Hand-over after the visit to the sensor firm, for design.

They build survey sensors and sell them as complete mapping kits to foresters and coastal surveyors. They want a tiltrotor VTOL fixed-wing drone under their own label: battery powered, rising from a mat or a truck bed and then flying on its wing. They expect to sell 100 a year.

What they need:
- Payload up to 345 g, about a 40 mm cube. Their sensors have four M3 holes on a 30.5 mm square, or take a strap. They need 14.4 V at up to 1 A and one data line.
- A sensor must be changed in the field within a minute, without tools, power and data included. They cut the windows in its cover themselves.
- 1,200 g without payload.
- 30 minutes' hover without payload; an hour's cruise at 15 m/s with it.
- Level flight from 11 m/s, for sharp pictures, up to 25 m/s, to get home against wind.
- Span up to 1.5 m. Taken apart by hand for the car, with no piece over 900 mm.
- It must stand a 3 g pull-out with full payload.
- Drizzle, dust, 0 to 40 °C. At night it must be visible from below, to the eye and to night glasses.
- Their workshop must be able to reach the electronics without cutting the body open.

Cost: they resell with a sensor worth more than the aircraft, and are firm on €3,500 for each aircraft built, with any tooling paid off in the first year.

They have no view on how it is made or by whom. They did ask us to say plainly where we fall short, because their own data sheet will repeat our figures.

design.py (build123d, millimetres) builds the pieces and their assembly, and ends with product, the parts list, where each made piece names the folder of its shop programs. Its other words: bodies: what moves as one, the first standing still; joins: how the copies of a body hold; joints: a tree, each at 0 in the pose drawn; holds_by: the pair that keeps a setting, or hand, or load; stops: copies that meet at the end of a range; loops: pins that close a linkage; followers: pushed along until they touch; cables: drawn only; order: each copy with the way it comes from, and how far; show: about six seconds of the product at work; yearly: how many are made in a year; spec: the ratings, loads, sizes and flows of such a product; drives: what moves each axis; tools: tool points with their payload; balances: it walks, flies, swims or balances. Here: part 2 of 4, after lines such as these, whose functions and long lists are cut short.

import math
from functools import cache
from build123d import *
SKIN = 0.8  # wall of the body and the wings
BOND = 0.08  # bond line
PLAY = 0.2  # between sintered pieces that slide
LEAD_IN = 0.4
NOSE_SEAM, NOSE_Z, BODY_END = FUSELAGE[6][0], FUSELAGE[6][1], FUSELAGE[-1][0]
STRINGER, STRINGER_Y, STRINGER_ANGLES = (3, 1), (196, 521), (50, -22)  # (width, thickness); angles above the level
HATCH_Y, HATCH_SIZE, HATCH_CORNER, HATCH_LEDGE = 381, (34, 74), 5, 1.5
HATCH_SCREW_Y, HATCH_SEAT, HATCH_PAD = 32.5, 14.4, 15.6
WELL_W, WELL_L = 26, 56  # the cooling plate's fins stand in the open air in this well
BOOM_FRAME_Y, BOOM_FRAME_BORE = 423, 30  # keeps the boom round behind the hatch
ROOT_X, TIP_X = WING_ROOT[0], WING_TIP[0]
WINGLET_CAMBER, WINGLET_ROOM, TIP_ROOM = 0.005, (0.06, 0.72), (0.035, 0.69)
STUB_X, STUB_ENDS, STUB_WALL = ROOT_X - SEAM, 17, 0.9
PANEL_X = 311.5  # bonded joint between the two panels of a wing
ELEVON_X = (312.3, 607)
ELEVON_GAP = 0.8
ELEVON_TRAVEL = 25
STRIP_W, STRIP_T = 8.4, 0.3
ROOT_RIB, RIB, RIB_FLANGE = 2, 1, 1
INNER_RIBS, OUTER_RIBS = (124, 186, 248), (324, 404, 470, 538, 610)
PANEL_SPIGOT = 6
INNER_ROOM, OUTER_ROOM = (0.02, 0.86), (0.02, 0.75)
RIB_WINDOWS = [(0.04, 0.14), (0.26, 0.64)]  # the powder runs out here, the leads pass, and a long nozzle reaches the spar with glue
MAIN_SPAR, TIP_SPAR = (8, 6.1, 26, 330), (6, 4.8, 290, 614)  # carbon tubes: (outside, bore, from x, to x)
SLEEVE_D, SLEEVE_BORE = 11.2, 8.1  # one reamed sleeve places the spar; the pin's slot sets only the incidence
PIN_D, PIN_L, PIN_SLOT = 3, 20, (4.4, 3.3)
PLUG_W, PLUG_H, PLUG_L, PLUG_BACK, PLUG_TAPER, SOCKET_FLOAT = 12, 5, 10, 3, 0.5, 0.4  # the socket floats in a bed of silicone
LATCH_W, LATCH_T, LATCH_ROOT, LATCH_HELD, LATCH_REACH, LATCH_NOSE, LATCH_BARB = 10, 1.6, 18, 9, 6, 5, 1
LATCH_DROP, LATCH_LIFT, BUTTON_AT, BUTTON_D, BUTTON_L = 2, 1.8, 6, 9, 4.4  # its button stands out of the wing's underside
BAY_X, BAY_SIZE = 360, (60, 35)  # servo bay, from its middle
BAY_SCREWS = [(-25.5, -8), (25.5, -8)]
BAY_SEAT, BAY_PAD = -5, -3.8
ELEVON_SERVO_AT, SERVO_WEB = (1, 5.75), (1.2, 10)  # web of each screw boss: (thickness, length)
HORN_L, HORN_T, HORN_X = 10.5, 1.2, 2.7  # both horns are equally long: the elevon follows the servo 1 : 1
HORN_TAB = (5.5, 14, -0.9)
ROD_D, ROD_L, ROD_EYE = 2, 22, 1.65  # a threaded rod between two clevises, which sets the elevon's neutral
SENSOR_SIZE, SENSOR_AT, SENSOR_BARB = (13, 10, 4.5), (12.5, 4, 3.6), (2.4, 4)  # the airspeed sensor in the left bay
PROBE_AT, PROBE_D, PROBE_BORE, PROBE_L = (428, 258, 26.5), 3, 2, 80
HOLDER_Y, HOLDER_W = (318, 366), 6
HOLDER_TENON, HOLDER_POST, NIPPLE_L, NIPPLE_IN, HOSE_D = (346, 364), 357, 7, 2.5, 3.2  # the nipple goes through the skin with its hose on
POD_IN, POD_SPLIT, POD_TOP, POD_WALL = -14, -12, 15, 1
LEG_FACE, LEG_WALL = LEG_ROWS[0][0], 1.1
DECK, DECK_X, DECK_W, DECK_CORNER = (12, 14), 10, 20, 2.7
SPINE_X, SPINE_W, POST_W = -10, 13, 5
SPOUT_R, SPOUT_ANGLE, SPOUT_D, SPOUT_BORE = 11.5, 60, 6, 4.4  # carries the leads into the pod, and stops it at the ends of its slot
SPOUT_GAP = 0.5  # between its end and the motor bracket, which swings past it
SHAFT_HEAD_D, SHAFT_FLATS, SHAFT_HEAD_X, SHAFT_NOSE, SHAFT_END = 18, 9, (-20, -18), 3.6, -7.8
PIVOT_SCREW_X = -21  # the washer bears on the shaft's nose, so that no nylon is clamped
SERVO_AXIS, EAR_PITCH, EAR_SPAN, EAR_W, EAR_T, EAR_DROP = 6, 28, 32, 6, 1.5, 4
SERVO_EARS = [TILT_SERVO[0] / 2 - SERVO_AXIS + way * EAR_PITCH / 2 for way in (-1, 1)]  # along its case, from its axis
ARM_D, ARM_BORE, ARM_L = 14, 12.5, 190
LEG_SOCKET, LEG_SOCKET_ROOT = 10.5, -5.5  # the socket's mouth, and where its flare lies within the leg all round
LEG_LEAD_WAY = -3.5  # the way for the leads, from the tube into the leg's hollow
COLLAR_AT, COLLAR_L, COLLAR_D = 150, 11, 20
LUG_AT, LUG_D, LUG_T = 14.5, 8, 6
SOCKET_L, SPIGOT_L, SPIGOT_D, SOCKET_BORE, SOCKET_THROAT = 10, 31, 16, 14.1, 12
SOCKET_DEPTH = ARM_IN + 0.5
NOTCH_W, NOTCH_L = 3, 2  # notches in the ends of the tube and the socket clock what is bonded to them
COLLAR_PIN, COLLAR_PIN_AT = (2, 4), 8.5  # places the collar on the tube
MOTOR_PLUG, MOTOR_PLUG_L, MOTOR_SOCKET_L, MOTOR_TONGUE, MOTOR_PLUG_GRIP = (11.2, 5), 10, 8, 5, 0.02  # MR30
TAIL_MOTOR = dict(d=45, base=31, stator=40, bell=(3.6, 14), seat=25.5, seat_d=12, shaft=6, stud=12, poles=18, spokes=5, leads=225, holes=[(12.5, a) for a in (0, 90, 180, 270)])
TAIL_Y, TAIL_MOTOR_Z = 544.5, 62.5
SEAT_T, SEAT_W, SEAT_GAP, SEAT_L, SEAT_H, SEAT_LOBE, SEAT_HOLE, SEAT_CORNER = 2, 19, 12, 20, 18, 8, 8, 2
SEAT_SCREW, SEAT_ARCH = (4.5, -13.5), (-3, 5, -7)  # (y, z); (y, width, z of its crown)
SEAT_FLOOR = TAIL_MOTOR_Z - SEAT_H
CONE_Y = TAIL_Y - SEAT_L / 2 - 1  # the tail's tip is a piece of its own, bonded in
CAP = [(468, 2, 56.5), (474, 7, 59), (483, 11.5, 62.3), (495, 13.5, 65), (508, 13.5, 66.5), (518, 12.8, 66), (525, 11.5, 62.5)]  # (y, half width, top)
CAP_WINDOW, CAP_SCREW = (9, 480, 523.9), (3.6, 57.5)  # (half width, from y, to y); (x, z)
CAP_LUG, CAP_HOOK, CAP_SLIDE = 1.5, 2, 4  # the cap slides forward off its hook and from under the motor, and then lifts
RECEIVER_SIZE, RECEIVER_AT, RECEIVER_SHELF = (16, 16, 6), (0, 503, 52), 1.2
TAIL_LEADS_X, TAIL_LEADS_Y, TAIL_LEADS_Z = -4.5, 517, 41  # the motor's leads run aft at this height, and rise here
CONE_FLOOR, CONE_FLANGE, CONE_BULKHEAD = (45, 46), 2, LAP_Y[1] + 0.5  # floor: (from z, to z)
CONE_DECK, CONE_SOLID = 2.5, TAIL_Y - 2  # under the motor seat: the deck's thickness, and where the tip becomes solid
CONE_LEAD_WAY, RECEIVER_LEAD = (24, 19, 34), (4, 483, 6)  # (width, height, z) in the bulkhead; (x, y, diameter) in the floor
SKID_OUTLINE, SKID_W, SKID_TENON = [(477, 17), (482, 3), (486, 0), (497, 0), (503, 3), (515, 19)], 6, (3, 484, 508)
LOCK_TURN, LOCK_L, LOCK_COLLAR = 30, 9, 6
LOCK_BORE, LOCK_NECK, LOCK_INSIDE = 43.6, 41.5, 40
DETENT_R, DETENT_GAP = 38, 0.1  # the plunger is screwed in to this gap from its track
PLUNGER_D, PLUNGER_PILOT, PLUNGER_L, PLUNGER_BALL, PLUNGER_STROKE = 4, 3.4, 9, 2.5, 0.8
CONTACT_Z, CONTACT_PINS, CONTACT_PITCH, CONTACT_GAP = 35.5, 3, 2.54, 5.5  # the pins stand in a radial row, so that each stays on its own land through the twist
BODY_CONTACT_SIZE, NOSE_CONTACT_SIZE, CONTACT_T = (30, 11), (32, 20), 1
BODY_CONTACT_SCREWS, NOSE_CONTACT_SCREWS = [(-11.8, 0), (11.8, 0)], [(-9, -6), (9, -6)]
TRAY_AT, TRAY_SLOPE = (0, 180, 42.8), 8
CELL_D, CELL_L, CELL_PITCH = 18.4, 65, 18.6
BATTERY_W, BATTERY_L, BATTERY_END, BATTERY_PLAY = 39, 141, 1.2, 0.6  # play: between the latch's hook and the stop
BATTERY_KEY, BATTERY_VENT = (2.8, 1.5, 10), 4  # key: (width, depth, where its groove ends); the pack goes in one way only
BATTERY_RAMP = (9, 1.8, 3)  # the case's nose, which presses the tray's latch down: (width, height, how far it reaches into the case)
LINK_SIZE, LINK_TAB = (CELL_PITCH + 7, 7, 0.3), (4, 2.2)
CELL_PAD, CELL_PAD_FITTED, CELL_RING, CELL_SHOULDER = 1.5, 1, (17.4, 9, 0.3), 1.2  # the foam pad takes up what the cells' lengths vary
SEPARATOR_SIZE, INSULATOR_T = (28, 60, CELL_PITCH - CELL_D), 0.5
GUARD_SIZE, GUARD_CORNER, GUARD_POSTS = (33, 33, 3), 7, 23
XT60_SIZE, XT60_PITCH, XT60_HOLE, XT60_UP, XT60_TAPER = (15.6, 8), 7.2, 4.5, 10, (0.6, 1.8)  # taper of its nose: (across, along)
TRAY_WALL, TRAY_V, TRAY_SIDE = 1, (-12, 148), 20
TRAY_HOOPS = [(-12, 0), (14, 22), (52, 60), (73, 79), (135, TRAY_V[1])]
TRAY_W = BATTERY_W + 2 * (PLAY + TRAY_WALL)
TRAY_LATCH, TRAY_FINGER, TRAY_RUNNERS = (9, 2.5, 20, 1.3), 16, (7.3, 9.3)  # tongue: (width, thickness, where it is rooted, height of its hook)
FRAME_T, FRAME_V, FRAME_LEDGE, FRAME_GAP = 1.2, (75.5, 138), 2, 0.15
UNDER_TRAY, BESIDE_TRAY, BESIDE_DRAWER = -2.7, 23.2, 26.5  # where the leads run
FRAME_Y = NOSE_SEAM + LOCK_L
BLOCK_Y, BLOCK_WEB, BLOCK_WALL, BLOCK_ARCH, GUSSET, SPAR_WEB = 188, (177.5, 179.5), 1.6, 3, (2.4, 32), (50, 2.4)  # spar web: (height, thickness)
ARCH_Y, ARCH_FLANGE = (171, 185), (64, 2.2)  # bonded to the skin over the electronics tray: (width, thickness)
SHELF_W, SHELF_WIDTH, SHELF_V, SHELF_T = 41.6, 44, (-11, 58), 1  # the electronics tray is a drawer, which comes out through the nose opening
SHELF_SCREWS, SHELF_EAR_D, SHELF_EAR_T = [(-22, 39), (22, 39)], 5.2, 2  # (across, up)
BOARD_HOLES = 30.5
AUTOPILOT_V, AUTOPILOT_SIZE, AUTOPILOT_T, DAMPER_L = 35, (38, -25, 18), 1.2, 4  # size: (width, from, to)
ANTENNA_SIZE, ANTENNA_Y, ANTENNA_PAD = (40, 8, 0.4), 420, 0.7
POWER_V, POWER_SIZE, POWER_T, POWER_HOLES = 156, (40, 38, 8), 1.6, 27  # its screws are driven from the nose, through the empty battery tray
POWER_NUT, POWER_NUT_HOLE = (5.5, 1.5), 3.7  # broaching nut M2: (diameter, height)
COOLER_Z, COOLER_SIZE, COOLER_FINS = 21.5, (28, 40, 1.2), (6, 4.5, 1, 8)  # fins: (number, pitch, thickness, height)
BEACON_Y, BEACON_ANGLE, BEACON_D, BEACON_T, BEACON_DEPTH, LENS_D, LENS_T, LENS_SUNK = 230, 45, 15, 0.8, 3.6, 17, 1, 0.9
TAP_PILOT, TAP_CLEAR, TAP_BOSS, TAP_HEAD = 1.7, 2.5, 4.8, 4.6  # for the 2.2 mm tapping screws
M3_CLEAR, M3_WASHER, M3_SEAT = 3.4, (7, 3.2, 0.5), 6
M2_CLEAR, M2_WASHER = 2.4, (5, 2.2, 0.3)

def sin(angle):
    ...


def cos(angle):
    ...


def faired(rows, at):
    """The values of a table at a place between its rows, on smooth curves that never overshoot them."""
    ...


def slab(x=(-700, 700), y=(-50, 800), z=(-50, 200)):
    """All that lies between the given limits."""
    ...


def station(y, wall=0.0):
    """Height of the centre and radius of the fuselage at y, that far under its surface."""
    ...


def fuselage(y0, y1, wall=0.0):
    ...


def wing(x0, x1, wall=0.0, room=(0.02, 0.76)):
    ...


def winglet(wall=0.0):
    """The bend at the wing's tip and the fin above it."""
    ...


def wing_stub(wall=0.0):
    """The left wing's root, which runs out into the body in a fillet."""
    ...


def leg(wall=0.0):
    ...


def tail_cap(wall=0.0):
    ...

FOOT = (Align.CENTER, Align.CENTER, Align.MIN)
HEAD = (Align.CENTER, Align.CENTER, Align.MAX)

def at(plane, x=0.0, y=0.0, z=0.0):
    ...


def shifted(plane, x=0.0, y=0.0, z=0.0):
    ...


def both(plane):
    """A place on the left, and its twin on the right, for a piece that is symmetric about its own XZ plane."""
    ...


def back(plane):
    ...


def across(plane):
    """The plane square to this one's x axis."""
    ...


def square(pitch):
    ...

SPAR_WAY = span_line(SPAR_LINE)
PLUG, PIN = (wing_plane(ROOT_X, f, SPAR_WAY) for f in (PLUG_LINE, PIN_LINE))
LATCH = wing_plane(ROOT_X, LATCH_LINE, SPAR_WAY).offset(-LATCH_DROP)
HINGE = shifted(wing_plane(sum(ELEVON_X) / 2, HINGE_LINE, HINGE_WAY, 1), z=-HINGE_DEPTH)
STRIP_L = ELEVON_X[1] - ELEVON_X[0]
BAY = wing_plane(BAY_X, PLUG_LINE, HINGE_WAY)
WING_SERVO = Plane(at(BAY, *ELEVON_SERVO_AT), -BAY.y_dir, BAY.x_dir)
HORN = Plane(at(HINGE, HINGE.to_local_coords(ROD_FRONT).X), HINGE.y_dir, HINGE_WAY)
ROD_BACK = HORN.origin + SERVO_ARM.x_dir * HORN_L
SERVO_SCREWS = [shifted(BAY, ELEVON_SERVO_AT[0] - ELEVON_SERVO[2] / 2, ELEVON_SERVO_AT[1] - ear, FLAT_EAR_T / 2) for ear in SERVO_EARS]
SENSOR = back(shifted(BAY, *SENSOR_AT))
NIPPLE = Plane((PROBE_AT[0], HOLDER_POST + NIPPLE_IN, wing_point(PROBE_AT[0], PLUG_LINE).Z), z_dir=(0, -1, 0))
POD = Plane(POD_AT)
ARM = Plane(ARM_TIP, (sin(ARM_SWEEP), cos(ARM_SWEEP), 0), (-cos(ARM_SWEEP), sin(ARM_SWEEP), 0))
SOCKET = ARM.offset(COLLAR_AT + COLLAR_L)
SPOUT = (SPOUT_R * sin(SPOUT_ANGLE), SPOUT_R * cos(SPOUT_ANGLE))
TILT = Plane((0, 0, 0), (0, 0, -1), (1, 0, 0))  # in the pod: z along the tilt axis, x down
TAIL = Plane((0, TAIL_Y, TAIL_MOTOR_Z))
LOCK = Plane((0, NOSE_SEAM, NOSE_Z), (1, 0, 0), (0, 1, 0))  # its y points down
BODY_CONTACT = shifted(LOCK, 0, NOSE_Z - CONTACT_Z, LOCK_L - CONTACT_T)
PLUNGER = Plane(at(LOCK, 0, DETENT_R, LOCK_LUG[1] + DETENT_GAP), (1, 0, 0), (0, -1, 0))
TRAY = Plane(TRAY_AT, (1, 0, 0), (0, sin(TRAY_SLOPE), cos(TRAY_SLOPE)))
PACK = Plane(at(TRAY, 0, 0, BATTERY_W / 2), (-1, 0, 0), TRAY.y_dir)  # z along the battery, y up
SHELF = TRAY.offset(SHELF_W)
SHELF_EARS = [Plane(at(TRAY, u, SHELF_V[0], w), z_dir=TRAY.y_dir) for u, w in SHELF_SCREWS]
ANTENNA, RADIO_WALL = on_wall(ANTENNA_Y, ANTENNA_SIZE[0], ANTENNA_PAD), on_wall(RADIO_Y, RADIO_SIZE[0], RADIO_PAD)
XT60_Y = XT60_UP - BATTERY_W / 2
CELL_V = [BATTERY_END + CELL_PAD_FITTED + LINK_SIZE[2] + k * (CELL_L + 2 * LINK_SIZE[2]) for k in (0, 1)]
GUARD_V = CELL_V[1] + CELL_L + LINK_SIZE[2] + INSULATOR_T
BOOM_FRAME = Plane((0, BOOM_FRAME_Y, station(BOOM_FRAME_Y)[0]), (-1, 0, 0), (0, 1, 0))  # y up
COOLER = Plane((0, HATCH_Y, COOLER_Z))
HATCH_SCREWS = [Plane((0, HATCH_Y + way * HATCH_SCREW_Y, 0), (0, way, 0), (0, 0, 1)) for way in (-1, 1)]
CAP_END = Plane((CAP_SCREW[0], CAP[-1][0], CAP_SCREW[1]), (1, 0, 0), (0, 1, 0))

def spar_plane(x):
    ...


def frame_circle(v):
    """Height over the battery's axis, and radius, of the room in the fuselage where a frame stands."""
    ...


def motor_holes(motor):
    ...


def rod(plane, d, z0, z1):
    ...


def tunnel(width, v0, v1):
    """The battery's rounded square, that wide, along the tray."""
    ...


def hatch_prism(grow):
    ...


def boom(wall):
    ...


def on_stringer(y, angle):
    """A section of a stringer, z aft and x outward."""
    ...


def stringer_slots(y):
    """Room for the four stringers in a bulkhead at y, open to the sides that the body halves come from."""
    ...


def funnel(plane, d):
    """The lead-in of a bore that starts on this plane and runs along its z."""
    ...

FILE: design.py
def make_hatch():
    (width, length, base), floor = COOLER_SIZE, station(HATCH_Y)[0] - station(HATCH_Y)[1] - 1
    with BuildPart() as hatch:
        add(boom(0) & hatch_prism(-PLAY))
        with BuildPart(mode=Mode.SUBTRACT):  # all above the skin, less the pads for the screws and the walls of the well
            add(boom(SKIN))
            add([rod(screw, TAP_HEAD + 1.8, 0, HATCH_PAD) for screw in HATCH_SCREWS], mode=Mode.SUBTRACT)
            with BuildSketch(Plane.YZ.shift_origin((0, HATCH_Y, floor))):
                Polygon(*[(way * y, z) for way, rows in ((1, 1), (-1, -1)) for y, z in [(WELL_L / 2 + 1.2, 0), (length / 2 + 1.2, COOLER_Z - floor)][::rows]], align=None)
            extrude(amount=WELL_W / 2 + SKIN, both=True, mode=Mode.SUBTRACT)
            with Locations(COOLER.offset(-SKIN)):
                Box(width + 2, length + 2.4, base + SKIN, align=FOOT, mode=Mode.SUBTRACT)
        with BuildSketch(Plane.YZ.shift_origin((0, HATCH_Y, floor))):
            Polygon(*[(way * y, z) for way, rows in ((1, 1), (-1, -1)) for y, z in [(WELL_L / 2, 0), (length / 2 + BOND, COOLER_Z - floor)][::rows]], align=None)
        extrude(amount=WELL_W / 2, both=True, mode=Mode.SUBTRACT)
        with Locations(COOLER):
            Box(width + 2 * BOND, length + 2 * BOND, 2 * base, align=FOOT, mode=Mode.SUBTRACT)
        for screw in HATCH_SCREWS:
            add([rod(screw, TAP_CLEAR, 0, HATCH_PAD + 1), rod(screw, TAP_HEAD, 0, HATCH_SEAT)], mode=Mode.SUBTRACT)
    return hatch.part


def make_front_frame():
    z, r = station(FRAME_Y + FRAME_T, SKIN + PLAY)
    battery = NOSE_Z - (PACK.origin.Z + (PACK.origin.Y - FRAME_Y - FRAME_T / 2) * sin(TRAY_SLOPE) / cos(TRAY_SLOPE))
    with BuildPart() as frame:
        with BuildSketch():
            with Locations((0, NOSE_Z - z)):
                Circle(r)
            with Locations((0, battery)):
                RectangleRounded(BATTERY_W + 1, BATTERY_W + 2, 9, mode=Mode.SUBTRACT)
            with PolarLocations(33, 2):
                SlotOverall(30, 11, rotation=90, mode=Mode.SUBTRACT)
            with Locations((0, battery - BATTERY_W / 2 + 2)):  # the electronics tray and its ears pass here
                RectangleRounded(SHELF_WIDTH - 2, 15, 3, align=(Align.CENTER, Align.MAX), mode=Mode.SUBTRACT)
            with Locations((0, battery - BATTERY_W / 2 - 0.5)):
                RectangleRounded(SHELF_WIDTH + SHELF_EAR_D + 1.4, 8, 1.5, mode=Mode.SUBTRACT)
            with Locations((0, DETENT_R)):
                Circle(PLUNGER_D + 0.1, mode=Mode.SUBTRACT)
            with Locations((0, NOSE_Z - CONTACT_Z)):
                RectangleRounded(16, 9, 1, mode=Mode.SUBTRACT)  # for the contact board's leads
                with Locations(*BODY_CONTACT_SCREWS):
                    Circle(TAP_CLEAR / 2, mode=Mode.SUBTRACT)
        extrude(amount=FRAME_T)
    return frame.part


def make_frame(v):
    up, r = frame_circle(v + FRAME_T)
    with BuildPart() as frame:  # a bulkhead, bonded to the skin all round
        with BuildSketch():
            with Locations((0, up)):
                Circle(r - FRAME_GAP)
                Rectangle(2 * r, 2 * (r - SKIN - 0.5), mode=Mode.INTERSECT)  # passes the lap
            for angle in STRINGER_ANGLES:
                y = at(PACK, 0, up + r * sin(angle), v).Y
                x, height, _ = PACK.to_local_coords(on_stringer(y, angle).origin)
                for way in (-1, 1):
                    SlotCenterPoint((way * (x - 4), height), (way * x, height), STRINGER[0] + 0.8, mode=Mode.SUBTRACT)
            width = TRAY_W + 2 * BOND
            RectangleRounded(width, width, (width - CELL_PITCH) / 2, mode=Mode.SUBTRACT)
            RectangleRounded(2 * BESIDE_TRAY + 4, 12, 1.5, mode=Mode.SUBTRACT)  # leads pass beside the tray
            with Locations((0, UNDER_TRAY - BATTERY_W / 2 + 1.2)):
                RectangleRounded(CELL_PITCH - 0.6, 5, 1, mode=Mode.SUBTRACT)  # and below it
        extrude(amount=FRAME_T)
    return frame.part


def make_middle_frame():
    return make_frame(FRAME_V[0])


def make_rear_frame():
    return make_frame(FRAME_V[1])


def make_boom_frame():
    r, antenna = station(BOOM_FRAME_Y + FRAME_T, SKIN)[1], ANTENNA.origin.X - ANTENNA_SIZE[2] - 3 * PLAY
    with BuildPart() as frame:  # a ring, bonded to the skin
        with BuildSketch():
            Circle(r - FRAME_GAP)
            Rectangle(2 * r, 2 * (r - SKIN - 0.5), mode=Mode.INTERSECT)  # passes the lap
            Circle(BOOM_FRAME_BORE / 2, mode=Mode.SUBTRACT)
            add(BOOM_FRAME.to_local_coords(stringer_slots(BOOM_FRAME_Y)), mode=Mode.SUBTRACT)
            with PolarLocations(antenna, 2):  # and the antennas
                RectangleRounded(4, ANTENNA_SIZE[1] + 1, 0.6, align=(Align.MIN, Align.CENTER), mode=Mode.SUBTRACT)
        extrude(amount=FRAME_T)
    return frame.part


def make_socket_block():
    front = FRAME_Y + FRAME_T
    sockets, spars = ([Plane(p) for p in both(plane)] for plane in (SOCKET, spar_plane(MAIN_SPAR[2])))
    with BuildPart() as block:  # carries the wings and the arms round the battery
        add(tunnel(TRAY_W + 2 * BLOCK_WALL, -25, 10) & slab(y=(NOSE_SEAM, BLOCK_Y)))
        with BuildSketch(LOCK.offset(BLOCK_WEB[0] - NOSE_SEAM)):
            Circle(LOCK_BORE + 4)
            with Locations((0, NOSE_Z - CONTACT_Z + 2)):
                SlotOverall(14, 8, mode=Mode.SUBTRACT)
        extrude(amount=BLOCK_WEB[1] - BLOCK_WEB[0])
        add([rod(p, SPIGOT_D + 4, SOCKET_L, SOCKET_L + SPIGOT_L + 1.2) for p in sockets])
        with Locations(*[Plane(at(p, z=SOCKET_L), p.z_dir, (0, 0, 1)) for p in sockets]):  # gussets take each arm's bending into the box
            Box(SPIGOT_L + 1, *GUSSET, align=(Align.MIN, Align.CENTER, Align.MIN))
        add([rod(ear, SHELF_EAR_D, SHELF_EAR_T, SHELF_EAR_T + 7) for ear in SHELF_EARS])
        add([rod(shifted(BODY_CONTACT, x, y), TAP_BOSS, CONTACT_T + FRAME_T, BLOCK_WEB[1] - BODY_CONTACT.origin.Y - 0.5) for x, y in BODY_CONTACT_SCREWS])
        add(slab(y=(front, BODY_END)), mode=Mode.INTERSECT)
        add(slab(x=(-ARCH_FLANGE[0] / 2, ARCH_FLANGE[0] / 2), y=ARCH_Y, z=(NOSE_Z, 2 * NOSE_Z)) - fuselage(FRAME_Y - 2, BLOCK_Y + 20, SKIN + ARCH_FLANGE[1]))  # the arch's flange
        add(rod(shifted(LOCK, 0, DETENT_R), 2 * PLUNGER_D, LOCK_L, BLOCK_WEB[1] - NOSE_SEAM - 0.5))
        add(fuselage(FRAME_Y - 2, BLOCK_Y + 20, SKIN + BOND), mode=Mode.INTERSECT)
        with BuildPart():  # each spar's sleeve reaches the root rib, and is bonded to it
            with Locations(Plane(spars[0].origin, SPAR_WAY, SPAR_WAY.cross(Vector(0, 0, 1)))):  # a web above and below it, bonded to the skin, takes its bending into the bulkhead
                Box(ROOT_X, *SPAR_WEB, align=(Align.MIN, Align.CENTER, Align.CENTER))
            add(fuselage(FRAME_Y - 2, BLOCK_Y + 20, SKIN + BOND) + wing_stub(STUB_WALL + 2 * BOND), mode=Mode.INTERSECT)
            mirror(about=Plane.YZ)
            add([rod(p, SLEEVE_D, -5, ROOT_X) for p in spars])
            add(slab(x=(BOND + ROOT_RIB - STUB_X, STUB_X - ROOT_RIB - BOND)), mode=Mode.INTERSECT)
        add(tunnel(TRAY_W + 2 * BOND, -30, 30), mode=Mode.SUBTRACT)
        with BuildPart(mode=Mode.SUBTRACT):  # the way of the electronics tray and its dampers' heads, under an arch that carries the wings' bending across
            with Locations(SHELF.offset(-PLAY)):
                Box(SHELF_WIDTH + 3 * PLAY, 60, 20, align=FOOT)
                with Locations(*[(way * BOARD_HOLES / 2, 0, -1) for way in (-1, 1)]):
                    Box(TAP_HEAD, 60, 2, align=FOOT)
            add(fuselage(FRAME_Y - 2, BLOCK_Y + 20, SKIN + BLOCK_ARCH), mode=Mode.INTERSECT)
        add([rod(ear, TAP_PILOT, 0, 10) for ear in SHELF_EARS], mode=Mode.SUBTRACT)
        with Locations(shifted(TRAY, z=1)):
            Box(TRAY_FINGER, 50, TRAY_LATCH[1] + 4.5, align=HEAD, mode=Mode.SUBTRACT)  # the battery's latch dips here
        for p in sockets:  # a key at the bottom of each bore clocks the arm's socket
            add([rod(p, SPIGOT_D + 2 * BOND, 0, SOCKET_L + SPIGOT_L) - p * notch(SOCKET_L + SPIGOT_L, shrink=BOND), rod(p, SOCKET_THROAT, 0, SOCKET_L + SPIGOT_L + 3)], mode=Mode.SUBTRACT)
        add([rod(p, SLEEVE_BORE, -1, ROOT_X) for p in spars], mode=Mode.SUBTRACT)
        add([rod(shifted(BODY_CONTACT, x, y), TAP_PILOT, 0, 11) for x, y in BODY_CONTACT_SCREWS], mode=Mode.SUBTRACT)
        add(rod(PLUNGER, PLUNGER_PILOT, -20, 1), mode=Mode.SUBTRACT)
    return block.part


def make_battery_tray():
    inside, (tongue, thick, root, hook), (key, depth, _) = BATTERY_W + 2 * PLAY, TRAY_LATCH, BATTERY_KEY
    floor, end = -BATTERY_W / 2 - PLAY, TRAY_V[1] - TRAY_WALL
    side = Plane.YZ  # sketches on it have x up and y along the tray
    with BuildPart() as tray:
        with BuildSketch(Plane.XY.offset(TRAY_V[0])):
            RectangleRounded(TRAY_W, TRAY_W, (TRAY_W - CELL_PITCH) / 2)
        extrude(amount=TRAY_V[1] - TRAY_V[0])
        with BuildSketch(side):  # open between the hoops
            for (_, v0), (v1, _) in zip(TRAY_HOOPS, TRAY_HOOPS[1:]):
                with Locations((TRAY_SIDE - BATTERY_W / 2 - 11 * (v0 > root), v0)):
                    RectangleRounded(BATTERY_W, v1 - v0, 3, align=(Align.MIN, Align.MIN))
        extrude(amount=TRAY_W, both=True, mode=Mode.SUBTRACT)
        shelf, edge = SHELF_W - BATTERY_W / 2, SHELF_WIDTH / 2 + PLAY
        for v0, v1 in TRAY_HOOPS[1:3]:  # guides of the electronics tray
            with BuildSketch(Plane.XY.offset(v0)):
                Polygon((edge - 3.7, shelf - 10), (edge - 2, shelf - 10), (edge + 1.2, shelf - 2), (edge + 1.2, shelf + 2.4), (edge - 2, shelf + 2.4), (edge - 2, shelf + SHELF_T + 2 * PLAY),
                        (edge, shelf + SHELF_T + 2 * PLAY), (edge, shelf), (edge - 3.7, shelf), align=None)
                mirror(about=Plane.YZ)
            extrude(amount=v1 - v0)
        with BuildSketch(Plane.XY.offset(TRAY_V[0])):
            RectangleRounded(inside, inside, (inside - CELL_PITCH) / 2)
        extrude(amount=BATTERY_L + BATTERY_END - TRAY_V[0], mode=Mode.SUBTRACT)
        with BuildSketch(Plane.XY.offset(TRAY_V[0])):  # the battery stops on the rim of this pocket
            RectangleRounded(inside - 1.6, inside - 1.6, (inside - 1.6 - CELL_PITCH) / 2)
        extrude(amount=end - TRAY_V[0], mode=Mode.SUBTRACT)
        add(slab(x=(-key / 2, key / 2), y=(BATTERY_W / 2 - depth, -floor + 0.5), z=TRAY_HOOPS[1]))
        with BuildSketch(side):  # runners hold the pack's plug level with its socket
            Polygon((floor - 0.3, 0), (floor + PLAY, 8), (floor + PLAY, BATTERY_L + BATTERY_END), (floor - 0.3, BATTERY_L + BATTERY_END), align=None)
        extrude(amount=TRAY_RUNNERS[1], both=True)
        add(slab(x=(-TRAY_RUNNERS[0], TRAY_RUNNERS[0]), y=(floor, floor + 1), z=(0, BATTERY_L + BATTERY_END)), mode=Mode.SUBTRACT)
        with Locations(*[(x, y, POWER_V) for x, y in square(POWER_HOLES)]):
            Cylinder(M2_CLEAR / 2 + 1.3, POWER_V - end, align=HEAD)
            Hole(M2_CLEAR / 2, POWER_V - end)
        with BuildSketch(Plane.XY.offset(TRAY_V[1])):
            RectangleRounded(19, 31, 3)
        extrude(amount=-2 * TRAY_WALL, mode=Mode.SUBTRACT)
        add(slab(x=(-tongue / 2, tongue / 2), y=(floor - thick, floor), z=(TRAY_V[0], root)))  # the latch's tongue, and its root across the floor
        add(slab(x=(-CELL_PITCH / 2, CELL_PITCH / 2), y=(floor - thick, floor), z=(root, root + 6)))
        with BuildSketch(Plane.XZ.offset(-floor - 0.5)):  # the floor: two windows, the slits that free the latch, and room for a fingertip beside it
            with Locations((0, 50), (0, 106)):
                RectangleRounded(14, 42, 4)
            for way in (-1, 1):
                for width, v in ((1, root), ((TRAY_FINGER - tongue) / 2, -2)):
                    with Locations((way * (tongue + width) / 2, (v + TRAY_V[0] - 1) / 2)):
                        Rectangle(width, v - TRAY_V[0] + 1)
        extrude(amount=thick + 1, mode=Mode.SUBTRACT)
        with BuildSketch(side):
            Polygon((floor - 0.3, -7), (floor + hook, -2), (floor + hook, -BATTERY_PLAY), (floor - 0.3, -BATTERY_PLAY), align=None)
        extrude(amount=tongue / 2 - 0.5, both=True)
    return tray.part


def key_groove(grow, v0, v1):
    """The groove along the top of the pack, with that much round it."""
    half, depth = BATTERY_KEY[0] / 2 + 1.5 * PLAY + grow, BATTERY_KEY[1] + 1.5 * PLAY + grow
    return slab(x=(-half, half), y=(BATTERY_W / 2 - depth, BATTERY_W), z=(v0, v1))


def latch_ramp(grow=0.0):
    width, height, reach = BATTERY_RAMP
    return slab(x=(-width / 2 - grow, width / 2 + grow), y=(-BATTERY_W / 2 - grow, height + grow - BATTERY_W / 2), z=(-reach, BATTERY_END + grow))


def make_battery_case():
    inside, blind = BATTERY_W - 2 * SKIN, BATTERY_KEY[2]
    with BuildPart() as case:
        with BuildSketch():
            RectangleRounded(BATTERY_W, BATTERY_W, (BATTERY_W - CELL_PITCH) / 2)
        extrude(amount=BATTERY_L)
        with BuildPart(mode=Mode.SUBTRACT):
            with BuildSketch(Plane.XY.offset(BATTERY_END)):
                RectangleRounded(inside, inside, (inside - CELL_PITCH) / 2)
            extrude(amount=BATTERY_L)
            add(key_groove(SKIN, blind - SKIN, 2 * BATTERY_L), mode=Mode.SUBTRACT)
        add(key_groove(0, blind, 2 * BATTERY_L), mode=Mode.SUBTRACT)
        add(Pos(0, 0, BATTERY_L) * latch_ramp())
        chamfer(case.edges().group_by(Axis.Z)[-1].sort_by(Axis.Y)[0], LEAD_IN)
        with BuildSketch(Plane.YZ):  # vents, where no cell lies behind them
            with Locations(*[(0, v + CELL_L / 2) for v in CELL_V]):
                SlotOverall(CELL_L - 12, BATTERY_VENT, rotation=90)
        extrude(amount=BATTERY_W, both=True, mode=Mode.SUBTRACT)
        with BuildSketch(Plane.YZ):  # the tab that it is pulled out by
            with Locations((4, -3.5)):
                Rectangle(1.6, 7.2)
            with Locations((4, -7)):
                Circle(1.5)
        extrude(amount=9, both=True)
    return case.part


def make_battery_lid():
    plug = BATTERY_W - 2 * (SKIN + BOND)
    with BuildPart() as lid:  # it sets the plug's place, whatever the cells measure
        with BuildSketch():
            RectangleRounded(BATTERY_W, BATTERY_W, (BATTERY_W - CELL_PITCH) / 2)
        extrude(amount=BATTERY_END)
        chamfer(lid.edges().group_by(Axis.Z)[-1], LEAD_IN)
        with BuildSketch():
            RectangleRounded(plug, plug, (plug - CELL_PITCH) / 2)
            RectangleRounded(plug - 2 * SKIN, plug - 2 * SKIN, (plug - 2 * SKIN - CELL_PITCH) / 2, mode=Mode.SUBTRACT)
        extrude(amount=-2)
        add([key_groove(0, -3, 3), key_groove(SKIN + BOND, -3, 0), latch_ramp(BOND)], mode=Mode.SUBTRACT)
        with Locations(*square(GUARD_POSTS)):
            Cylinder(1.5, BATTERY_L - GUARD_V - GUARD_SIZE[2], align=HEAD)
        with Locations((0, XT60_Y)):
            Box(XT60_SIZE[0] + 2 * BOND, XT60_SIZE[1] + 2 * BOND, 4 * BATTERY_END, mode=Mode.SUBTRACT)
    return lid.part


def make_cell_link():
    with BuildPart() as link:  # its tab takes a balance wire, the next link or the protection board
        with BuildSketch() as flat:
            RectangleRounded(*LINK_SIZE[:2], 2)
            Rectangle(LINK_TAB[0], LINK_SIZE[1] / 2 + LINK_TAB[1], align=(Align.CENTER, Align.MIN))
            fillet(flat.vertices().filter_by_position(Axis.X, -LINK_TAB[0], LINK_TAB[0]), 0.5)
        extrude(amount=LINK_SIZE[2])
    return link.part


def make_cell_bridge():
    side, strip, thickness = LINK_SIZE
    with BuildPart() as bridge:  # joins all four front terminals, the middle of the pack; its tab takes their balance wire
        with BuildSketch() as flat:
            RectangleRounded(side, side, 2)
            Rectangle(side / 2 + LINK_TAB[1], LINK_TAB[0], align=(Align.MIN, Align.CENTER))
            fillet(flat.vertices().filter_by_position(Axis.Y, -LINK_TAB[0], LINK_TAB[0]), 0.5)
            RectangleRounded(side - 2 * strip, side - 2 * strip, 2, mode=Mode.SUBTRACT)
        extrude(amount=thickness)
    return bridge.part


def make_cell_pad():
    return make_module((*GUARD_SIZE[:2], CELL_PAD), GUARD_CORNER)


def make_cell_separator():
    return make_module(SEPARATOR_SIZE, 2)


def make_cell_insulator():
    with BuildPart() as sheet:  # between the cells and the protection board
        with BuildSketch():
            RectangleRounded(*GUARD_SIZE[:2], GUARD_CORNER)
            with PolarLocations(GUARD_SIZE[0] / 2, 4):
                RectangleRounded(GUARD_SIZE[0] - CELL_PITCH - LINK_SIZE[1] + 0.6, LINK_TAB[0] + 2, 1, mode=Mode.SUBTRACT)
        extrude(amount=INSULATOR_T)
    return sheet.part


def make_electronics_tray():
    with BuildPart() as shelf:
        with BuildSketch() as plate:
            with Locations((0, SHELF_V[0])):
                Rectangle(SHELF_WIDTH, SHELF_V[1] - SHELF_V[0], align=(Align.CENTER, Align.MIN))
            fillet(plate.vertices().group_by(Axis.Y)[-1], 3)
            with Locations((0, AUTOPILOT_V)):
                RectangleRounded(22, 30, 4, mode=Mode.SUBTRACT)
                with Locations(*square(BOARD_HOLES)):
                    Circle(1.6, mode=Mode.SUBTRACT)
        extrude(amount=SHELF_T)
        with BuildSketch(Plane.XZ.offset(-SHELF_V[0])):  # the ears, and a lip between them to pull it by
            with Locations((0, SHELF_T + 1)):
                Rectangle(SHELF_WIDTH - 4, 3)
            with Locations(*[(u, w - SHELF_W) for u, w in SHELF_SCREWS]):
                Circle(SHELF_EAR_D / 2)
                Rectangle(SHELF_EAR_D, SHELF_W + SHELF_T - SHELF_SCREWS[0][1], align=(Align.CENTER, Align.MIN))
                Circle(TAP_CLEAR / 2, mode=Mode.SUBTRACT)
        extrude(amount=-SHELF_EAR_T)
    return shelf.part


def make_cooling_plate():
    (width, length, base), (count, pitch, thickness, height) = COOLER_SIZE, COOLER_FINS
    with BuildPart() as plate:  # a length of finned profile
        with BuildSketch(Plane.XZ):
            Rectangle(width, base, align=(Align.CENTER, Align.MIN))
            with GridLocations(pitch, 1, count, 1):
                Rectangle(thickness, height, align=(Align.CENTER, Align.MAX))
        extrude(amount=length / 2, both=True)
    return plate.part


def make_beacon_lens():
    with BuildPart() as lens:
        Cylinder(LENS_D / 2, LENS_T, align=FOOT)
    return lens.part


# ---------------------------------------------------------------- circuit boards

def bare_board(width, length, corner, thickness, holes=(), d=TAP_CLEAR, middle=0.0):
    with BuildPart() as board:
        with BuildSketch():
            with Locations((0, middle)):
                RectangleRounded(width, length, corner)
            for hole in holes:
                with Locations(hole):
                    Circle(d / 2, mode=Mode.SUBTRACT)
        extrude(amount=thickness)
    return board.part


def make_autopilot_board():
    width, front, back = AUTOPILOT_SIZE
    return bare_board(width, back - front, 1, AUTOPILOT_T, square(BOARD_HOLES), 3.2, (front + back) / 2)


def make_power_board():
    with BuildPart() as board:
        add(bare_board(*POWER_SIZE, POWER_T, square(POWER_HOLES), POWER_NUT_HOLE))
        with Locations(*[(way * XT60_PITCH / 2, XT60_Y) for way in (-1, 1)]):
            Hole(XT60_HOLE / 2)
    return board.part


def make_body_contact_board():
    return bare_board(*BODY_CONTACT_SIZE, 2, CONTACT_T, BODY_CONTACT_SCREWS)


def make_nose_contact_board():
    return bare_board(*NOSE_CONTACT_SIZE, 2, CONTACT_T, NOSE_CONTACT_SCREWS)


def make_beacon_board():
    with BuildPart() as board:
        Cylinder(BEACON_D / 2, BEACON_T, align=FOOT)
    return board.part

# ---------------------------------------------------------------- tail

def make_tail_cone():
    front = CAP_WINDOW[2] + 1
    with BuildPart() as cone:
        add(fuselage(NOSE_SEAM - 6, BODY_END) & slab(y=(CONE_Y, BODY_END + 1)))
        add(fuselage(front, CONE_Y + 1, SKIN + BOND))  # spigot
        add(fuselage(front - 1, CONE_SOLID, 2.5 * SKIN) & slab(z=(0, SEAT_FLOOR - CONE_DECK)), mode=Mode.SUBTRACT)
        with BuildPart():  # the floor with its flanges, and the bulkhead
            (low, high), behind = CONE_FLOOR, (CONE_BULKHEAD + RIB, CONE_Y)
            add(fuselage(CONE_BULKHEAD, front, SKIN + BOND))
            add([slab(y=behind, z=(high, 80)), slab(y=behind, z=(0, low - CONE_FLANGE)), fuselage(*behind, 2 * SKIN + BOND) & slab(z=(0, low))], mode=Mode.SUBTRACT)
            extrude(stringer_slots(CONE_BULKHEAD), amount=-RIB, mode=Mode.SUBTRACT)
            with BuildSketch(Plane.XZ.offset(-CONE_BULKHEAD)):  # the motor's and the receiver's leads pass with their plugs on
                with Locations((0, CONE_LEAD_WAY[2])):
                    RectangleRounded(*CONE_LEAD_WAY[:2], 6)
            extrude(amount=-RIB, mode=Mode.SUBTRACT)
            with BuildSketch(Plane.XY.offset(low)):
                with Locations((TAIL_LEADS_X, TAIL_LEADS_Y)):
                    SlotOverall(*(size + 4 * PLAY for size in MOTOR_PLUG), rotation=90)
                with Locations(RECEIVER_LEAD[:2]):
                    Circle(RECEIVER_LEAD[2] / 2)
            extrude(amount=high - low, mode=Mode.SUBTRACT)
        add(slab(x=(-SEAT_W / 2 - PLAY, SEAT_W / 2 + PLAY), y=(TAIL_Y - SEAT_L / 2 - PLAY, BODY_END + 1), z=(SEAT_FLOOR, 80)), mode=Mode.SUBTRACT)
        with BuildSketch(Plane.XY.offset(SEAT_FLOOR)):  # the tongue that the motor seat straddles
            with Locations((0, TAIL_Y)):
                RectangleRounded(SEAT_GAP - PLAY, SEAT_L - 2, 2)
        extrude(amount=SEAT_H - SEAT_T)
        with Locations((0, TAIL_Y, TAIL_MOTOR_Z - SEAT_T)):
            Hole(SEAT_HOLE / 2 + 0.5, 8.5)
        cross = Plane(at(TAIL, 0, *SEAT_SCREW), z_dir=(1, 0, 0))
        add([rod(cross, M3_CLEAR, -10, 10), rod(cross, M3_WASHER[0] + 2 * PLAY, SEAT_W / 2, 20)], mode=Mode.SUBTRACT)
        x, y, z = RECEIVER_AT
        add(slab(x=(0, 6), y=(y, front + 1), z=(CONE_FLOOR[1], z - 2)))  # beam to the receiver's shelf
        add(slab(x=(0.5, 5.5), y=(y + 1, y + 7), z=(z - 3, z - 0.5)))
        with Locations(RECEIVER_AT):
            Box(*RECEIVER_SIZE[:2], RECEIVER_SHELF, align=HEAD)
        add(rod(CAP_END, TAP_HEAD, 4, BODY_END - CAP[-1][0]), mode=Mode.SUBTRACT)  # the way to the cap's screw
    return cone.part


def make_tail_cap():
    y, z = RECEIVER_AT[1] - RECEIVER_SIZE[1] / 2, RECEIVER_AT[2] - RECEIVER_SHELF
    with BuildPart() as cap:
        add(tail_cap())
        with BuildPart(mode=Mode.SUBTRACT):  # hollow, but for the screw's boss
            add(tail_cap(1.3 * SKIN))
            add(rod(CAP_END, TAP_BOSS, -6.5, 0), mode=Mode.SUBTRACT)
        add(fuselage(CAP[0][0] - 5, CAP[-1][0] + 5, -BOND), mode=Mode.SUBTRACT)
        with BuildSketch(Plane.YZ):  # hook under the front edge of the receiver's shelf
            top = faired(CAP, y - 2)[1] - 0.6
            Polygon((y - PLAY, top), (y - PLAY, z - 0.1), (y + CAP_HOOK, z - 0.7), (y + CAP_HOOK, z - 1.7), (y - 2.5, z - 1.7), (y - 4, top - 0.2), align=None)
        extrude(amount=1.2, both=True)
        add(rod(CAP_END, TAP_PILOT, -7, 1), mode=Mode.SUBTRACT)
        with BuildSketch(Plane((TAIL_LEADS_X, CAP[-1][0] + 1, CAP_SCREW[1] + 2.8), (1, 0, 0), (0, -1, 0))):  # it lifts off the motor's leads
            RectangleRounded(6, 12, 1.5, align=(Align.CENTER, Align.MAX))
        extrude(amount=3, mode=Mode.SUBTRACT)
    return cap.part


def make_tail_seat():
    with BuildPart() as seat:
        with BuildSketch() as plate:
            RectangleRounded(SEAT_W, SEAT_L, SEAT_CORNER)
            for angle in (0, 90):
                SlotCenterToCenter(2 * TAIL_MOTOR["holes"][0][0], SEAT_LOBE, rotation=angle)
            fillet([v for v in plate.vertices() if abs(min(abs(v.X), abs(v.Y)) - SEAT_LOBE / 2) < 0.01 and max(abs(v.X), abs(v.Y)) < SEAT_L / 2 + 0.1], 2.2)
        extrude(amount=-SEAT_T)
        with BuildSketch():
            RectangleRounded(SEAT_W, SEAT_L, SEAT_CORNER)
        extrude(amount=-SEAT_H)
        with Locations((0, 0, -SEAT_T)):
            Box(SEAT_GAP, 2 * SEAT_L, SEAT_H, align=HEAD, mode=Mode.SUBTRACT)
        y, width, crown = SEAT_ARCH
        with BuildSketch(Plane.YZ):
            with Locations((y, -SEAT_H)):
                SlotOverall(2 * (SEAT_H + crown), width, rotation=90)
        extrude(amount=SEAT_W, both=True, mode=Mode.SUBTRACT)
        Hole(SEAT_HOLE / 2)
        with Locations(*motor_holes(TAIL_MOTOR)):
            Hole(M3_CLEAR / 2)
        cross = Plane((0, *SEAT_SCREW), z_dir=(1, 0, 0))
        add([rod(cross, M3_CLEAR, 0, SEAT_W), rod(cross, 3, -SEAT_W, 0)], mode=Mode.SUBTRACT)  # the right cheek is tapped M3
    return seat.part


def make_tail_skid():
    width, y0, y1 = SKID_TENON
    with BuildPart() as skid:
        with BuildSketch(Plane.YZ) as side:
            Polygon(*SKID_OUTLINE, align=None)
            fillet(side.vertices().filter_by_position(Axis.Y, -1, 5), 5)
        extrude(amount=SKID_W / 2, both=True)
        fillet(skid.edges().filter_by(Plane.YZ).filter_by_position(Axis.Z, -1, 15), 2)
        add(fuselage(y0 - 15, y1 + 15, -BOND), mode=Mode.SUBTRACT)
        add(slab(x=(-width / 2, width / 2), y=(y0, y1), z=(12.5, 18)))  # tenon
    return skid.part


# ---------------------------------------------------------------- wings

def bays(ends, room):
    """The rooms between the ribs, which stand at these places."""
    return [wing(a + RIB / 2, b - RIB / 2, SKIN, room) for a, b in zip(ends, ends[1:])]


def rib_windows(x0, x1):
    return [wing(x0, x1, SKIN + RIB_FLANGE, room) for room in RIB_WINDOWS]


def latch_way(x0, x1):
    """The room in which the latch's tongue lifts."""
    return LATCH * slab(x=(x0, x1), y=(-LATCH_W / 2 - PLAY, LATCH_W / 2 + PLAY), z=(-LATCH_T / 2 - BOND, LATCH_T / 2 + LATCH_LIFT))


def make_inner_wing_left():
    held = shifted(LATCH, LATCH_ROOT + LATCH_HELD / 2)
    with BuildPart() as panel:
        add(wing(ROOT_X, PANEL_X))
        add(wing(PANEL_X, PANEL_X + PANEL_SPIGOT, SKIN + 0.1, (OUTER_ROOM[0] + 0.005, OUTER_ROOM[1] - 0.06)))  # spigot into the outer panel
        with BuildPart(mode=Mode.SUBTRACT):  # the rooms between the ribs, less the fork that holds the latch between both skins
            add(bays((ROOT_X + ROOT_RIB - RIB / 2, *INNER_RIBS, PANEL_X - RIB / 2), INNER_ROOM))
            with Locations(held):
                Box(LATCH_HELD, LATCH_W + 2, 20, mode=Mode.SUBTRACT)
        with BuildPart(mode=Mode.SUBTRACT):
            with Locations(held):
                Box(LATCH_HELD + 1, LATCH_W, 20)
                Box(LATCH_HELD + 2, LATCH_W + 1, LATCH_T + 2, mode=Mode.SUBTRACT)
            add(wing(ROOT_X, INNER_RIBS[0], SKIN + 0.3, INNER_ROOM), mode=Mode.INTERSECT)
        with BuildPart():  # sleeves for the plug and the pin
            with Locations(PLUG):
                Box(2 * (PLUG_BACK + PLUG_L + 1), PLUG_W + 2, PLUG_H + 2)
            add(rod(across(PIN), PIN_D + 2.4, -3, PIN_L / 2 + 3))
            add(slab(x=(ROOT_X + 0.5, PANEL_X)), mode=Mode.INTERSECT)
        with Locations(PLUG):
            Box(2 * (PLUG_BACK + PLUG_L), PLUG_W + 2 * BOND, PLUG_H + 2 * BOND, mode=Mode.SUBTRACT)
            Box(2 * (PLUG_BACK + PLUG_L + 2), PLUG_W - 3, PLUG_H - 1.5, mode=Mode.SUBTRACT)
        with Locations(held):
            Box(LATCH_HELD + 1, LATCH_W + 2 * BOND, LATCH_T + 2 * BOND, mode=Mode.SUBTRACT)
        add(latch_way(-LATCH_REACH, LATCH_ROOT - 1), mode=Mode.SUBTRACT)
        with BuildSketch(LATCH):  # notch for the latch's button
            SlotCenterPoint((0, 0), (BUTTON_AT, 0), BUTTON_D + 3 * PLAY)
        extrude(amount=-2 * BUTTON_L, mode=Mode.SUBTRACT)
        add(rod(across(PIN), PIN_D + BOND, -3, PIN_L / 2 + 2), mode=Mode.SUBTRACT)
        add(rod(spar_plane(ROOT_X), MAIN_SPAR[0] + 2 * BOND, -5, (PANEL_X + 2 * PANEL_SPIGOT - ROOT_X) / SPAR_WAY.X), mode=Mode.SUBTRACT)
        add([*rib_windows(INNER_RIBS[0] - 9, PANEL_X + 2 * PANEL_SPIGOT), rib_windows(ROOT_X - 3, ROOT_X + 6)[0]], mode=Mode.SUBTRACT)
    return panel.part


def bay_prism(grow):
    flat = Face.make_rect(BAY_SIZE[0] + 2 * grow, BAY_SIZE[1] + 2 * grow)
    return Solid.extrude(BAY.offset(2.3) * flat.fillet_2d(4 + grow, flat.vertices()), BAY.z_dir * -12)


def holder_tenon(grow=0.0):
    x, half = PROBE_AT[0], HOLDER_W / 2 - 0.5 + grow
    return slab(x=(x - half, x + half), y=(HOLDER_TENON[0] - grow, HOLDER_TENON[1] + grow), z=(PROBE_AT[2] + 0.5 - 3 * grow, NIPPLE.origin.Z + half))


def hinge_rebate():
    return HINGE * slab(x=(-STRIP_L / 2 - PLAY, STRIP_L / 2 + PLAY), y=(-STRIP_W / 2 - PLAY, STRIP_W / 2 + PLAY), z=(-STRIP_T / 2 - BOND / 2, 2))


def outer_wing(sensor):
    with BuildPart() as panel:
        add(wing(PANEL_X, TIP_X))
        with BuildPart(mode=Mode.SUBTRACT):  # the rooms between the ribs, and the servo bay in the underside
            add(bays((PANEL_X - 2, *OUTER_RIBS), OUTER_ROOM))
            with Locations(HINGE):
                Box(2 * STRIP_L, STRIP_W + 2, STRIP_T + 2 * SKIN, mode=Mode.SUBTRACT)  # under the hinge strip
            add(wing(OUTER_RIBS[-1] + RIB / 2, TIP_X + 1, SKIN, TIP_ROOM))
            add(rib_windows(PANEL_X + 4, OUTER_RIBS[-1] + 5))
            for screw, way in zip(SERVO_SCREWS, (1, -1)):  # webs tie the servo's bosses to both skins
                with Locations(shifted(screw, 0, way * SERVO_WEB[1] / 2)):
                    Box(*SERVO_WEB, 16, mode=Mode.SUBTRACT)
            add(bay_prism(0))
            for screw, way in zip(SERVO_SCREWS, (1, -1)):
                with BuildSketch(screw):
                    Circle(TAP_BOSS / 2 - 0.2)
                    with Locations((0, way * SERVO_WEB[1] / 2)):
                        Rectangle(*SERVO_WEB)
                extrude(amount=8, mode=Mode.SUBTRACT)
            add([rod(shifted(BAY, x, y), TAP_BOSS, BAY_PAD, 9) for x, y in BAY_SCREWS], mode=Mode.SUBTRACT)
            with Locations(sensor):
                Box(SENSOR_SIZE[0] - 4, SENSOR_SIZE[1] - 4, 4, align=HEAD, mode=Mode.SUBTRACT)
        with BuildPart(mode=Mode.SUBTRACT):  # where the elevon hangs
            with Locations(shifted(HINGE, y=20 - ELEVON_GAP / 2)):
                Box(2 * STRIP_L, 40, 20)
            add(slab(x=(PANEL_X - 1, ELEVON_X[1] + ELEVON_GAP)), mode=Mode.INTERSECT)
        add(hinge_rebate(), mode=Mode.SUBTRACT)
        add(rod(spar_plane(PANEL_X), MAIN_SPAR[0] + 2 * BOND, 0, (MAIN_SPAR[3] + 2 - PANEL_X) / SPAR_WAY.X), mode=Mode.SUBTRACT)
        add(rod(spar_plane(MAIN_SPAR[3]), TIP_SPAR[0] + 2 * BOND, 0, (TIP_SPAR[3] - MAIN_SPAR[3]) / SPAR_WAY.X), mode=Mode.SUBTRACT)
        add([*(rod(shifted(BAY, x, y), TAP_PILOT, BAY_PAD - 1, 2.5) for x, y in BAY_SCREWS), *(rod(screw, TAP_PILOT, -1, 3.6) for screw in SERVO_SCREWS)], mode=Mode.SUBTRACT)
    return panel.part


def make_outer_wing_left():
    with BuildPart() as panel:
        add(outer_wing(SENSOR))
        add(holder_tenon(BOND), mode=Mode.SUBTRACT)
    return panel.part


def make_winglet_left():
    with BuildPart() as fin:
        add([outside - room for outside, room in zip(winglet(), winglet(SKIN))])
        add(wing(TIP_X - 2 * PANEL_SPIGOT, TIP_X, SKIN + 0.1, (0.045, 0.68)))  # spigot
        add(wing(TIP_X - 2 * PANEL_SPIGOT - 1, TIP_X + 2.2, 2 * SKIN + 0.1, (0.08, 0.66)), mode=Mode.SUBTRACT)
    return fin.part


def make_elevon_left():
    y0, y1, top = HORN_TAB
    with BuildPart() as elevon:
        with BuildSketch(across(HINGE)):  # its nose is cut back below the hinge, so that it can swing down
            Polygon((ELEVON_GAP / 2, 4), (ELEVON_GAP / 2, -1.1), (ELEVON_GAP / 2 + 6 * math.tan(math.radians(ELEVON_TRAVEL + 5)), -7.1), (40, -7.1), (40, 4), align=None)
        extrude(amount=STRIP_L, both=True)
        add(wing(*ELEVON_X), mode=Mode.INTERSECT)
        add(hinge_rebate(), mode=Mode.SUBTRACT)
        with Locations(shifted(HORN, (y0 + y1) / 2, top - 4)):
            Box(y1 - y0 + 2 * BOND, 8, HORN_T + 2 * BOND, mode=Mode.SUBTRACT)
    return elevon.part


def make_hinge_strip():
    with BuildPart() as strip:  # aramid cloth
        Box(STRIP_L, STRIP_W, STRIP_T)
    return strip.part


def make_elevon_horn():
    (y0, y1, top), eye = HORN_TAB, HORN.to_local_coords(ROD_BACK)
    with BuildPart() as horn:
        with BuildSketch() as side:
            Polygon((y0, top), (y0, -5), (eye.X - 2.8, eye.Y + 1.2), (eye.X - 2.8, eye.Y - 2.8), (eye.X + 3, eye.Y - 2.8), (y1, -4.4), (y1, top), align=None)
            fillet(side.vertices().group_by(Axis.Y)[0], 2.4)
            with Locations((eye.X, eye.Y)):
                Circle(ROD_EYE / 2, mode=Mode.SUBTRACT)
        extrude(amount=HORN_T / 2, both=True)
    return horn.part


def make_servo_cover_left():
    with BuildPart() as cover:  # only a lid
        add(wing(BAY_X - 45, BAY_X + 45) & bay_prism(-PLAY))
        with BuildPart(mode=Mode.SUBTRACT):  # all above the skin, less the pads
            add(wing(BAY_X - 50, BAY_X + 50, SKIN))
            add([rod(shifted(BAY, x, y), TAP_BOSS + 2, -9, BAY_PAD) for x, y in BAY_SCREWS], mode=Mode.SUBTRACT)
        for x, y in BAY_SCREWS:
            add([rod(shifted(BAY, x, y), TAP_CLEAR, -9, 0), rod(shifted(BAY, x, y), TAP_HEAD, -9, BAY_SEAT)], mode=Mode.SUBTRACT)
        with BuildSketch(Plane(at(WING_SERVO, z=HORN_X), BAY.y_dir, -BAY.z_dir)):  # the servo's arm swings here
            RectangleRounded(14, 4.8, 1)
        extrude(amount=9, mode=Mode.SUBTRACT)
    return cover.part


def make_wing_latch():
    top, tip, end = LATCH_T / 2, -LATCH_REACH - LATCH_NOSE, LATCH_ROOT + LATCH_HELD
    with BuildPart() as latch:
        with BuildSketch(Plane.XZ):
            Polygon((end, top), (tip, top), (tip, -top + 0.4), (tip + 3.5, -top - LATCH_BARB), (-LATCH_REACH, -top - LATCH_BARB), (-LATCH_REACH, -top), (end, -top), align=None)
        extrude(amount=LATCH_W / 2, both=True)
        with Locations((BUTTON_AT, 0, -top)):
            Cylinder(BUTTON_D / 2, BUTTON_L, align=HEAD)
        fillet(latch.edges().group_by(Axis.Z)[0], 0.8)
    return latch.part


def make_probe_holder():
    x, y, z = PROBE_AT
    way = Plane((x, 0, z), z_dir=(0, 1, 0))
    with BuildPart() as holder:
        with BuildSketch(Plane.XY.offset(z - HOLDER_W / 2)):
            with Locations((x, sum(HOLDER_Y) / 2)):
                SlotOverall(HOLDER_Y[1] - HOLDER_Y[0], HOLDER_W, rotation=90)
        extrude(amount=11)
        fillet(holder.edges().group_by(Axis.Z)[0], 1.5)
        add(wing(x - 10, x + 10).translate((0, 0, -BOND)), mode=Mode.SUBTRACT)
        with BuildPart():  # the tenon fills its slot in the skin, and rises to a post for the nipple
            add(holder_tenon())
            add(wing(x - 10, x + 10, SKIN) & slab(y=(y, HOLDER_POST)), mode=Mode.SUBTRACT)
        riser = Plane(at(NIPPLE, z=-PROBE_BORE / 2))  # passages from the tube to the nipple
        add([rod(way, PROBE_D + BOND, y, y + PROBE_L), rod(way, PROBE_BORE, y, riser.origin.Y + 1.4), rod(riser, PROBE_BORE + 0.4, z - riser.origin.Z - 1.3, 1.3),
             rod(NIPPLE, PROBE_D + BOND, 0, NIPPLE_L)], mode=Mode.SUBTRACT)
    return holder.part


def make_air_probe():
    return tube(PROBE_D, PROBE_BORE, PROBE_L)


def make_hose_nipple():
    return tube(PROBE_D, PROBE_BORE, NIPPLE_L)


# ---------------------------------------------------------------- arms and pods

def tube(d, bore, length):
    with BuildPart() as part:
        with BuildSketch():
            Circle(d / 2)
            Circle(bore / 2, mode=Mode.SUBTRACT)
        extrude(amount=length)
    return part.part


def lug_outline():
    """A collar with a lug for the screw, joined by their tangents."""
    big, small = COLLAR_D / 2, LUG_D / 2
    a = math.degrees(math.acos((big - small) / LUG_AT))
    p, q = [(big * cos(a), s * big * sin(a)) for s in (1, -1)], [(LUG_AT + small * cos(a), s * small * sin(a)) for s in (1, -1)]
    return Face(Wire([Edge.make_three_point_arc(p[0], (-big, 0), p[1]), Edge.make_line(p[1], q[1]), Edge.make_three_point_arc(q[1], (LUG_AT + small, 0), q[0]), Edge.make_line(q[0], p[0])]))


def notch(z, side=1, shrink=0.0):
    """What a notch takes from the wall of a tube at that end, on that side of x; shrunk, the key that fills it."""
    return slab(x=sorted((side * ARM_BORE / 3, side * SPIGOT_D)), y=(shrink - NOTCH_W / 2, NOTCH_W / 2 - shrink), z=(z - NOTCH_L + shrink, z + NOTCH_L - shrink))


def make_arm():
    with BuildPart() as arm:
        add(tube(ARM_D, ARM_BORE, ARM_L))
        add([notch(0), notch(ARM_L), rod(Plane.YZ.shift_origin((0, 0, COLLAR_AT + COLLAR_L - COLLAR_PIN_AT)), COLLAR_PIN[0], 0, ARM_D)], mode=Mode.SUBTRACT)
    return arm.part


def make_arm_collar():
    with BuildPart() as collar:
        extrude(lug_outline(), amount=LUG_T, dir=(0, 0, 1))
        Cylinder(COLLAR_D / 2, COLLAR_L, align=FOOT)
        Hole(SOCKET_BORE / 2)
        with Locations((LUG_AT, 0)):
            Hole(M3_CLEAR / 2)
        add([funnel(back(Plane.XY.offset(COLLAR_L)), SOCKET_BORE), rod(Plane.YZ.shift_origin((0, 0, COLLAR_PIN_AT)), COLLAR_PIN[0], 0, COLLAR_D)], mode=Mode.SUBTRACT)
    return collar.part


def make_arm_socket():
    with BuildPart() as socket:
        extrude(lug_outline(), amount=LUG_T, dir=(0, 0, 1))
        Cylinder(COLLAR_D / 2, SOCKET_L, align=FOOT)
        Cylinder(SPIGOT_D / 2, SOCKET_L + SPIGOT_L, align=FOOT)  # bonded in the block
        Cylinder(SOCKET_BORE / 2, SOCKET_DEPTH, align=FOOT, mode=Mode.SUBTRACT)
        Hole(SOCKET_THROAT / 2)
        with Locations((LUG_AT, 0)):
            Hole(1.5)  # M3
        add([funnel(Plane.XY, SOCKET_BORE), *(notch(SOCKET_L + SPIGOT_L, side) for side in (-1, 1))], mode=Mode.SUBTRACT)  # one notch for the block's key, one for the receptacle's
    return socket.part


def shaft_room(grow):
    """Seen along the tilt axis: the shaft's head, with that much room round it."""
    with BuildSketch(mode=Mode.PRIVATE) as room:
        Circle(SHAFT_HEAD_D / 2 + grow)
        Rectangle(2 * SHAFT_HEAD_D, SHAFT_FLATS + 2 * grow, mode=Mode.INTERSECT)
    return room.sketch


def make_leg_left():
    arm = Plane(ARM.origin - POD.origin, ARM.x_dir, ARM.z_dir)
    spout, recess = Plane((0, *SPOUT), z_dir=(1, 0, 0)), SPINE_W + 4 * PLAY
    with BuildPart() as part:
        add(leg())
        with BuildPart():  # the socket for the arm swells out of the leg
            with BuildSketch(Plane(arm.origin, arm.x_dir, -arm.y_dir)):
                with BuildLine():
                    flare = RadiusArc((ARM_D / 2 + 5, LEG_SOCKET_ROOT), (ARM_D / 2 + 1.3, LEG_SOCKET), 36)
                    Polyline(flare @ 1, (0, LEG_SOCKET), (0, LEG_SOCKET_ROOT), flare @ 0)
                make_face()
            revolve(axis=Axis(arm.origin, arm.z_dir))
            add(slab(x=(-50, LEG_FACE - 0.3), y=(-50, 50), z=(-60, 50)), mode=Mode.INTERSECT)
        with BuildPart(mode=Mode.SUBTRACT):  # hollow, for the leads
            add(leg(LEG_WALL))
            add([rod(TILT, recess + 2 * LEG_WALL, -30, 0), rod(arm, ARM_D + 2.4, -1, 20)], mode=Mode.SUBTRACT)
            extrude(TILT * shaft_room(LEG_WALL + BOND), amount=-30, mode=Mode.SUBTRACT)
        add(rod(spout, SPOUT_D, LEG_FACE - 0.5, POD_SPLIT - SPOUT_GAP))
        with BuildPart(mode=Mode.SUBTRACT):  # the arm's bore, less its key
            add([rod(arm, ARM_D + 2 * BOND, 0, 20), funnel(back(arm.offset(LEG_SOCKET)), ARM_D + 2 * BOND)])
            add(arm * notch(0, shrink=BOND), mode=Mode.SUBTRACT)
            add(rod(arm, ARM_BORE - 1, LEG_LEAD_WAY, 3))
        add(rod(spout, SPOUT_BORE, LEG_FACE - LEG_WALL - 0.5, 0), mode=Mode.SUBTRACT)
        extrude(TILT.offset(SHAFT_HEAD_X[0]) * shaft_room(BOND), amount=10, mode=Mode.SUBTRACT)  # the shaft's head is keyed and bonded here
        add([rod(TILT, recess, SHAFT_HEAD_X[1], 0), rod(TILT, SHAFT_NOSE + 2 * BOND, -30, 0), rod(TILT, M2_WASHER[0] + 2 * PLAY, -30, PIVOT_SCREW_X)], mode=Mode.SUBTRACT)
    return part.part


def pod_slab(x0, x1, z0=-60.0, z1=POD_TOP):
    return slab(x=(x0, x1), y=(-50, 50), z=(z0, z1))


def bracket_spine():
    """Seen from outboard: the spine round the bearings, and its tail down to the servo's lower ear."""
    with BuildSketch(mode=Mode.PRIVATE) as spine:
        Circle(SPINE_W / 2)
        Rectangle(SPINE_W, DECK[1], align=(Align.CENTER, Align.MIN))
        SlotCenterPoint((0, -SERVO_EARS[1] / 2), (0, 0), POST_W)
        with Locations((0, DECK[0])):
            Rectangle(DECK_W, DECK[1] - DECK[0], align=(Align.CENTER, Align.MIN))
        fillet([v for v in spine.vertices() if abs(v.X) < DECK_W / 2 - 1], DECK_CORNER)
    return spine.sketch


def bracket_posts():
    """Seen from outboard: the posts for the servo's ears, the upper one a gusset of the deck."""
    with BuildSketch(mode=Mode.PRIVATE) as posts:
        with Locations((0, SERVO_AXIS + 0.3)):
            Rectangle(POST_W, DECK[1] - SERVO_AXIS - 0.3, align=(Align.CENTER, Align.MIN))
        with Locations((0, DECK[0])):
            Rectangle(DECK_W, DECK[1] - DECK[0], align=(Align.CENTER, Align.MIN))
        fillet([v for v in posts.vertices() if abs(v.X) < DECK_W / 2 - 1 and v.Y > DECK[0] - 1], DECK_CORNER)
        with Locations((0, -SERVO_EARS[1])):
            Circle(POST_W / 2 - 0.3)
    return posts.sketch
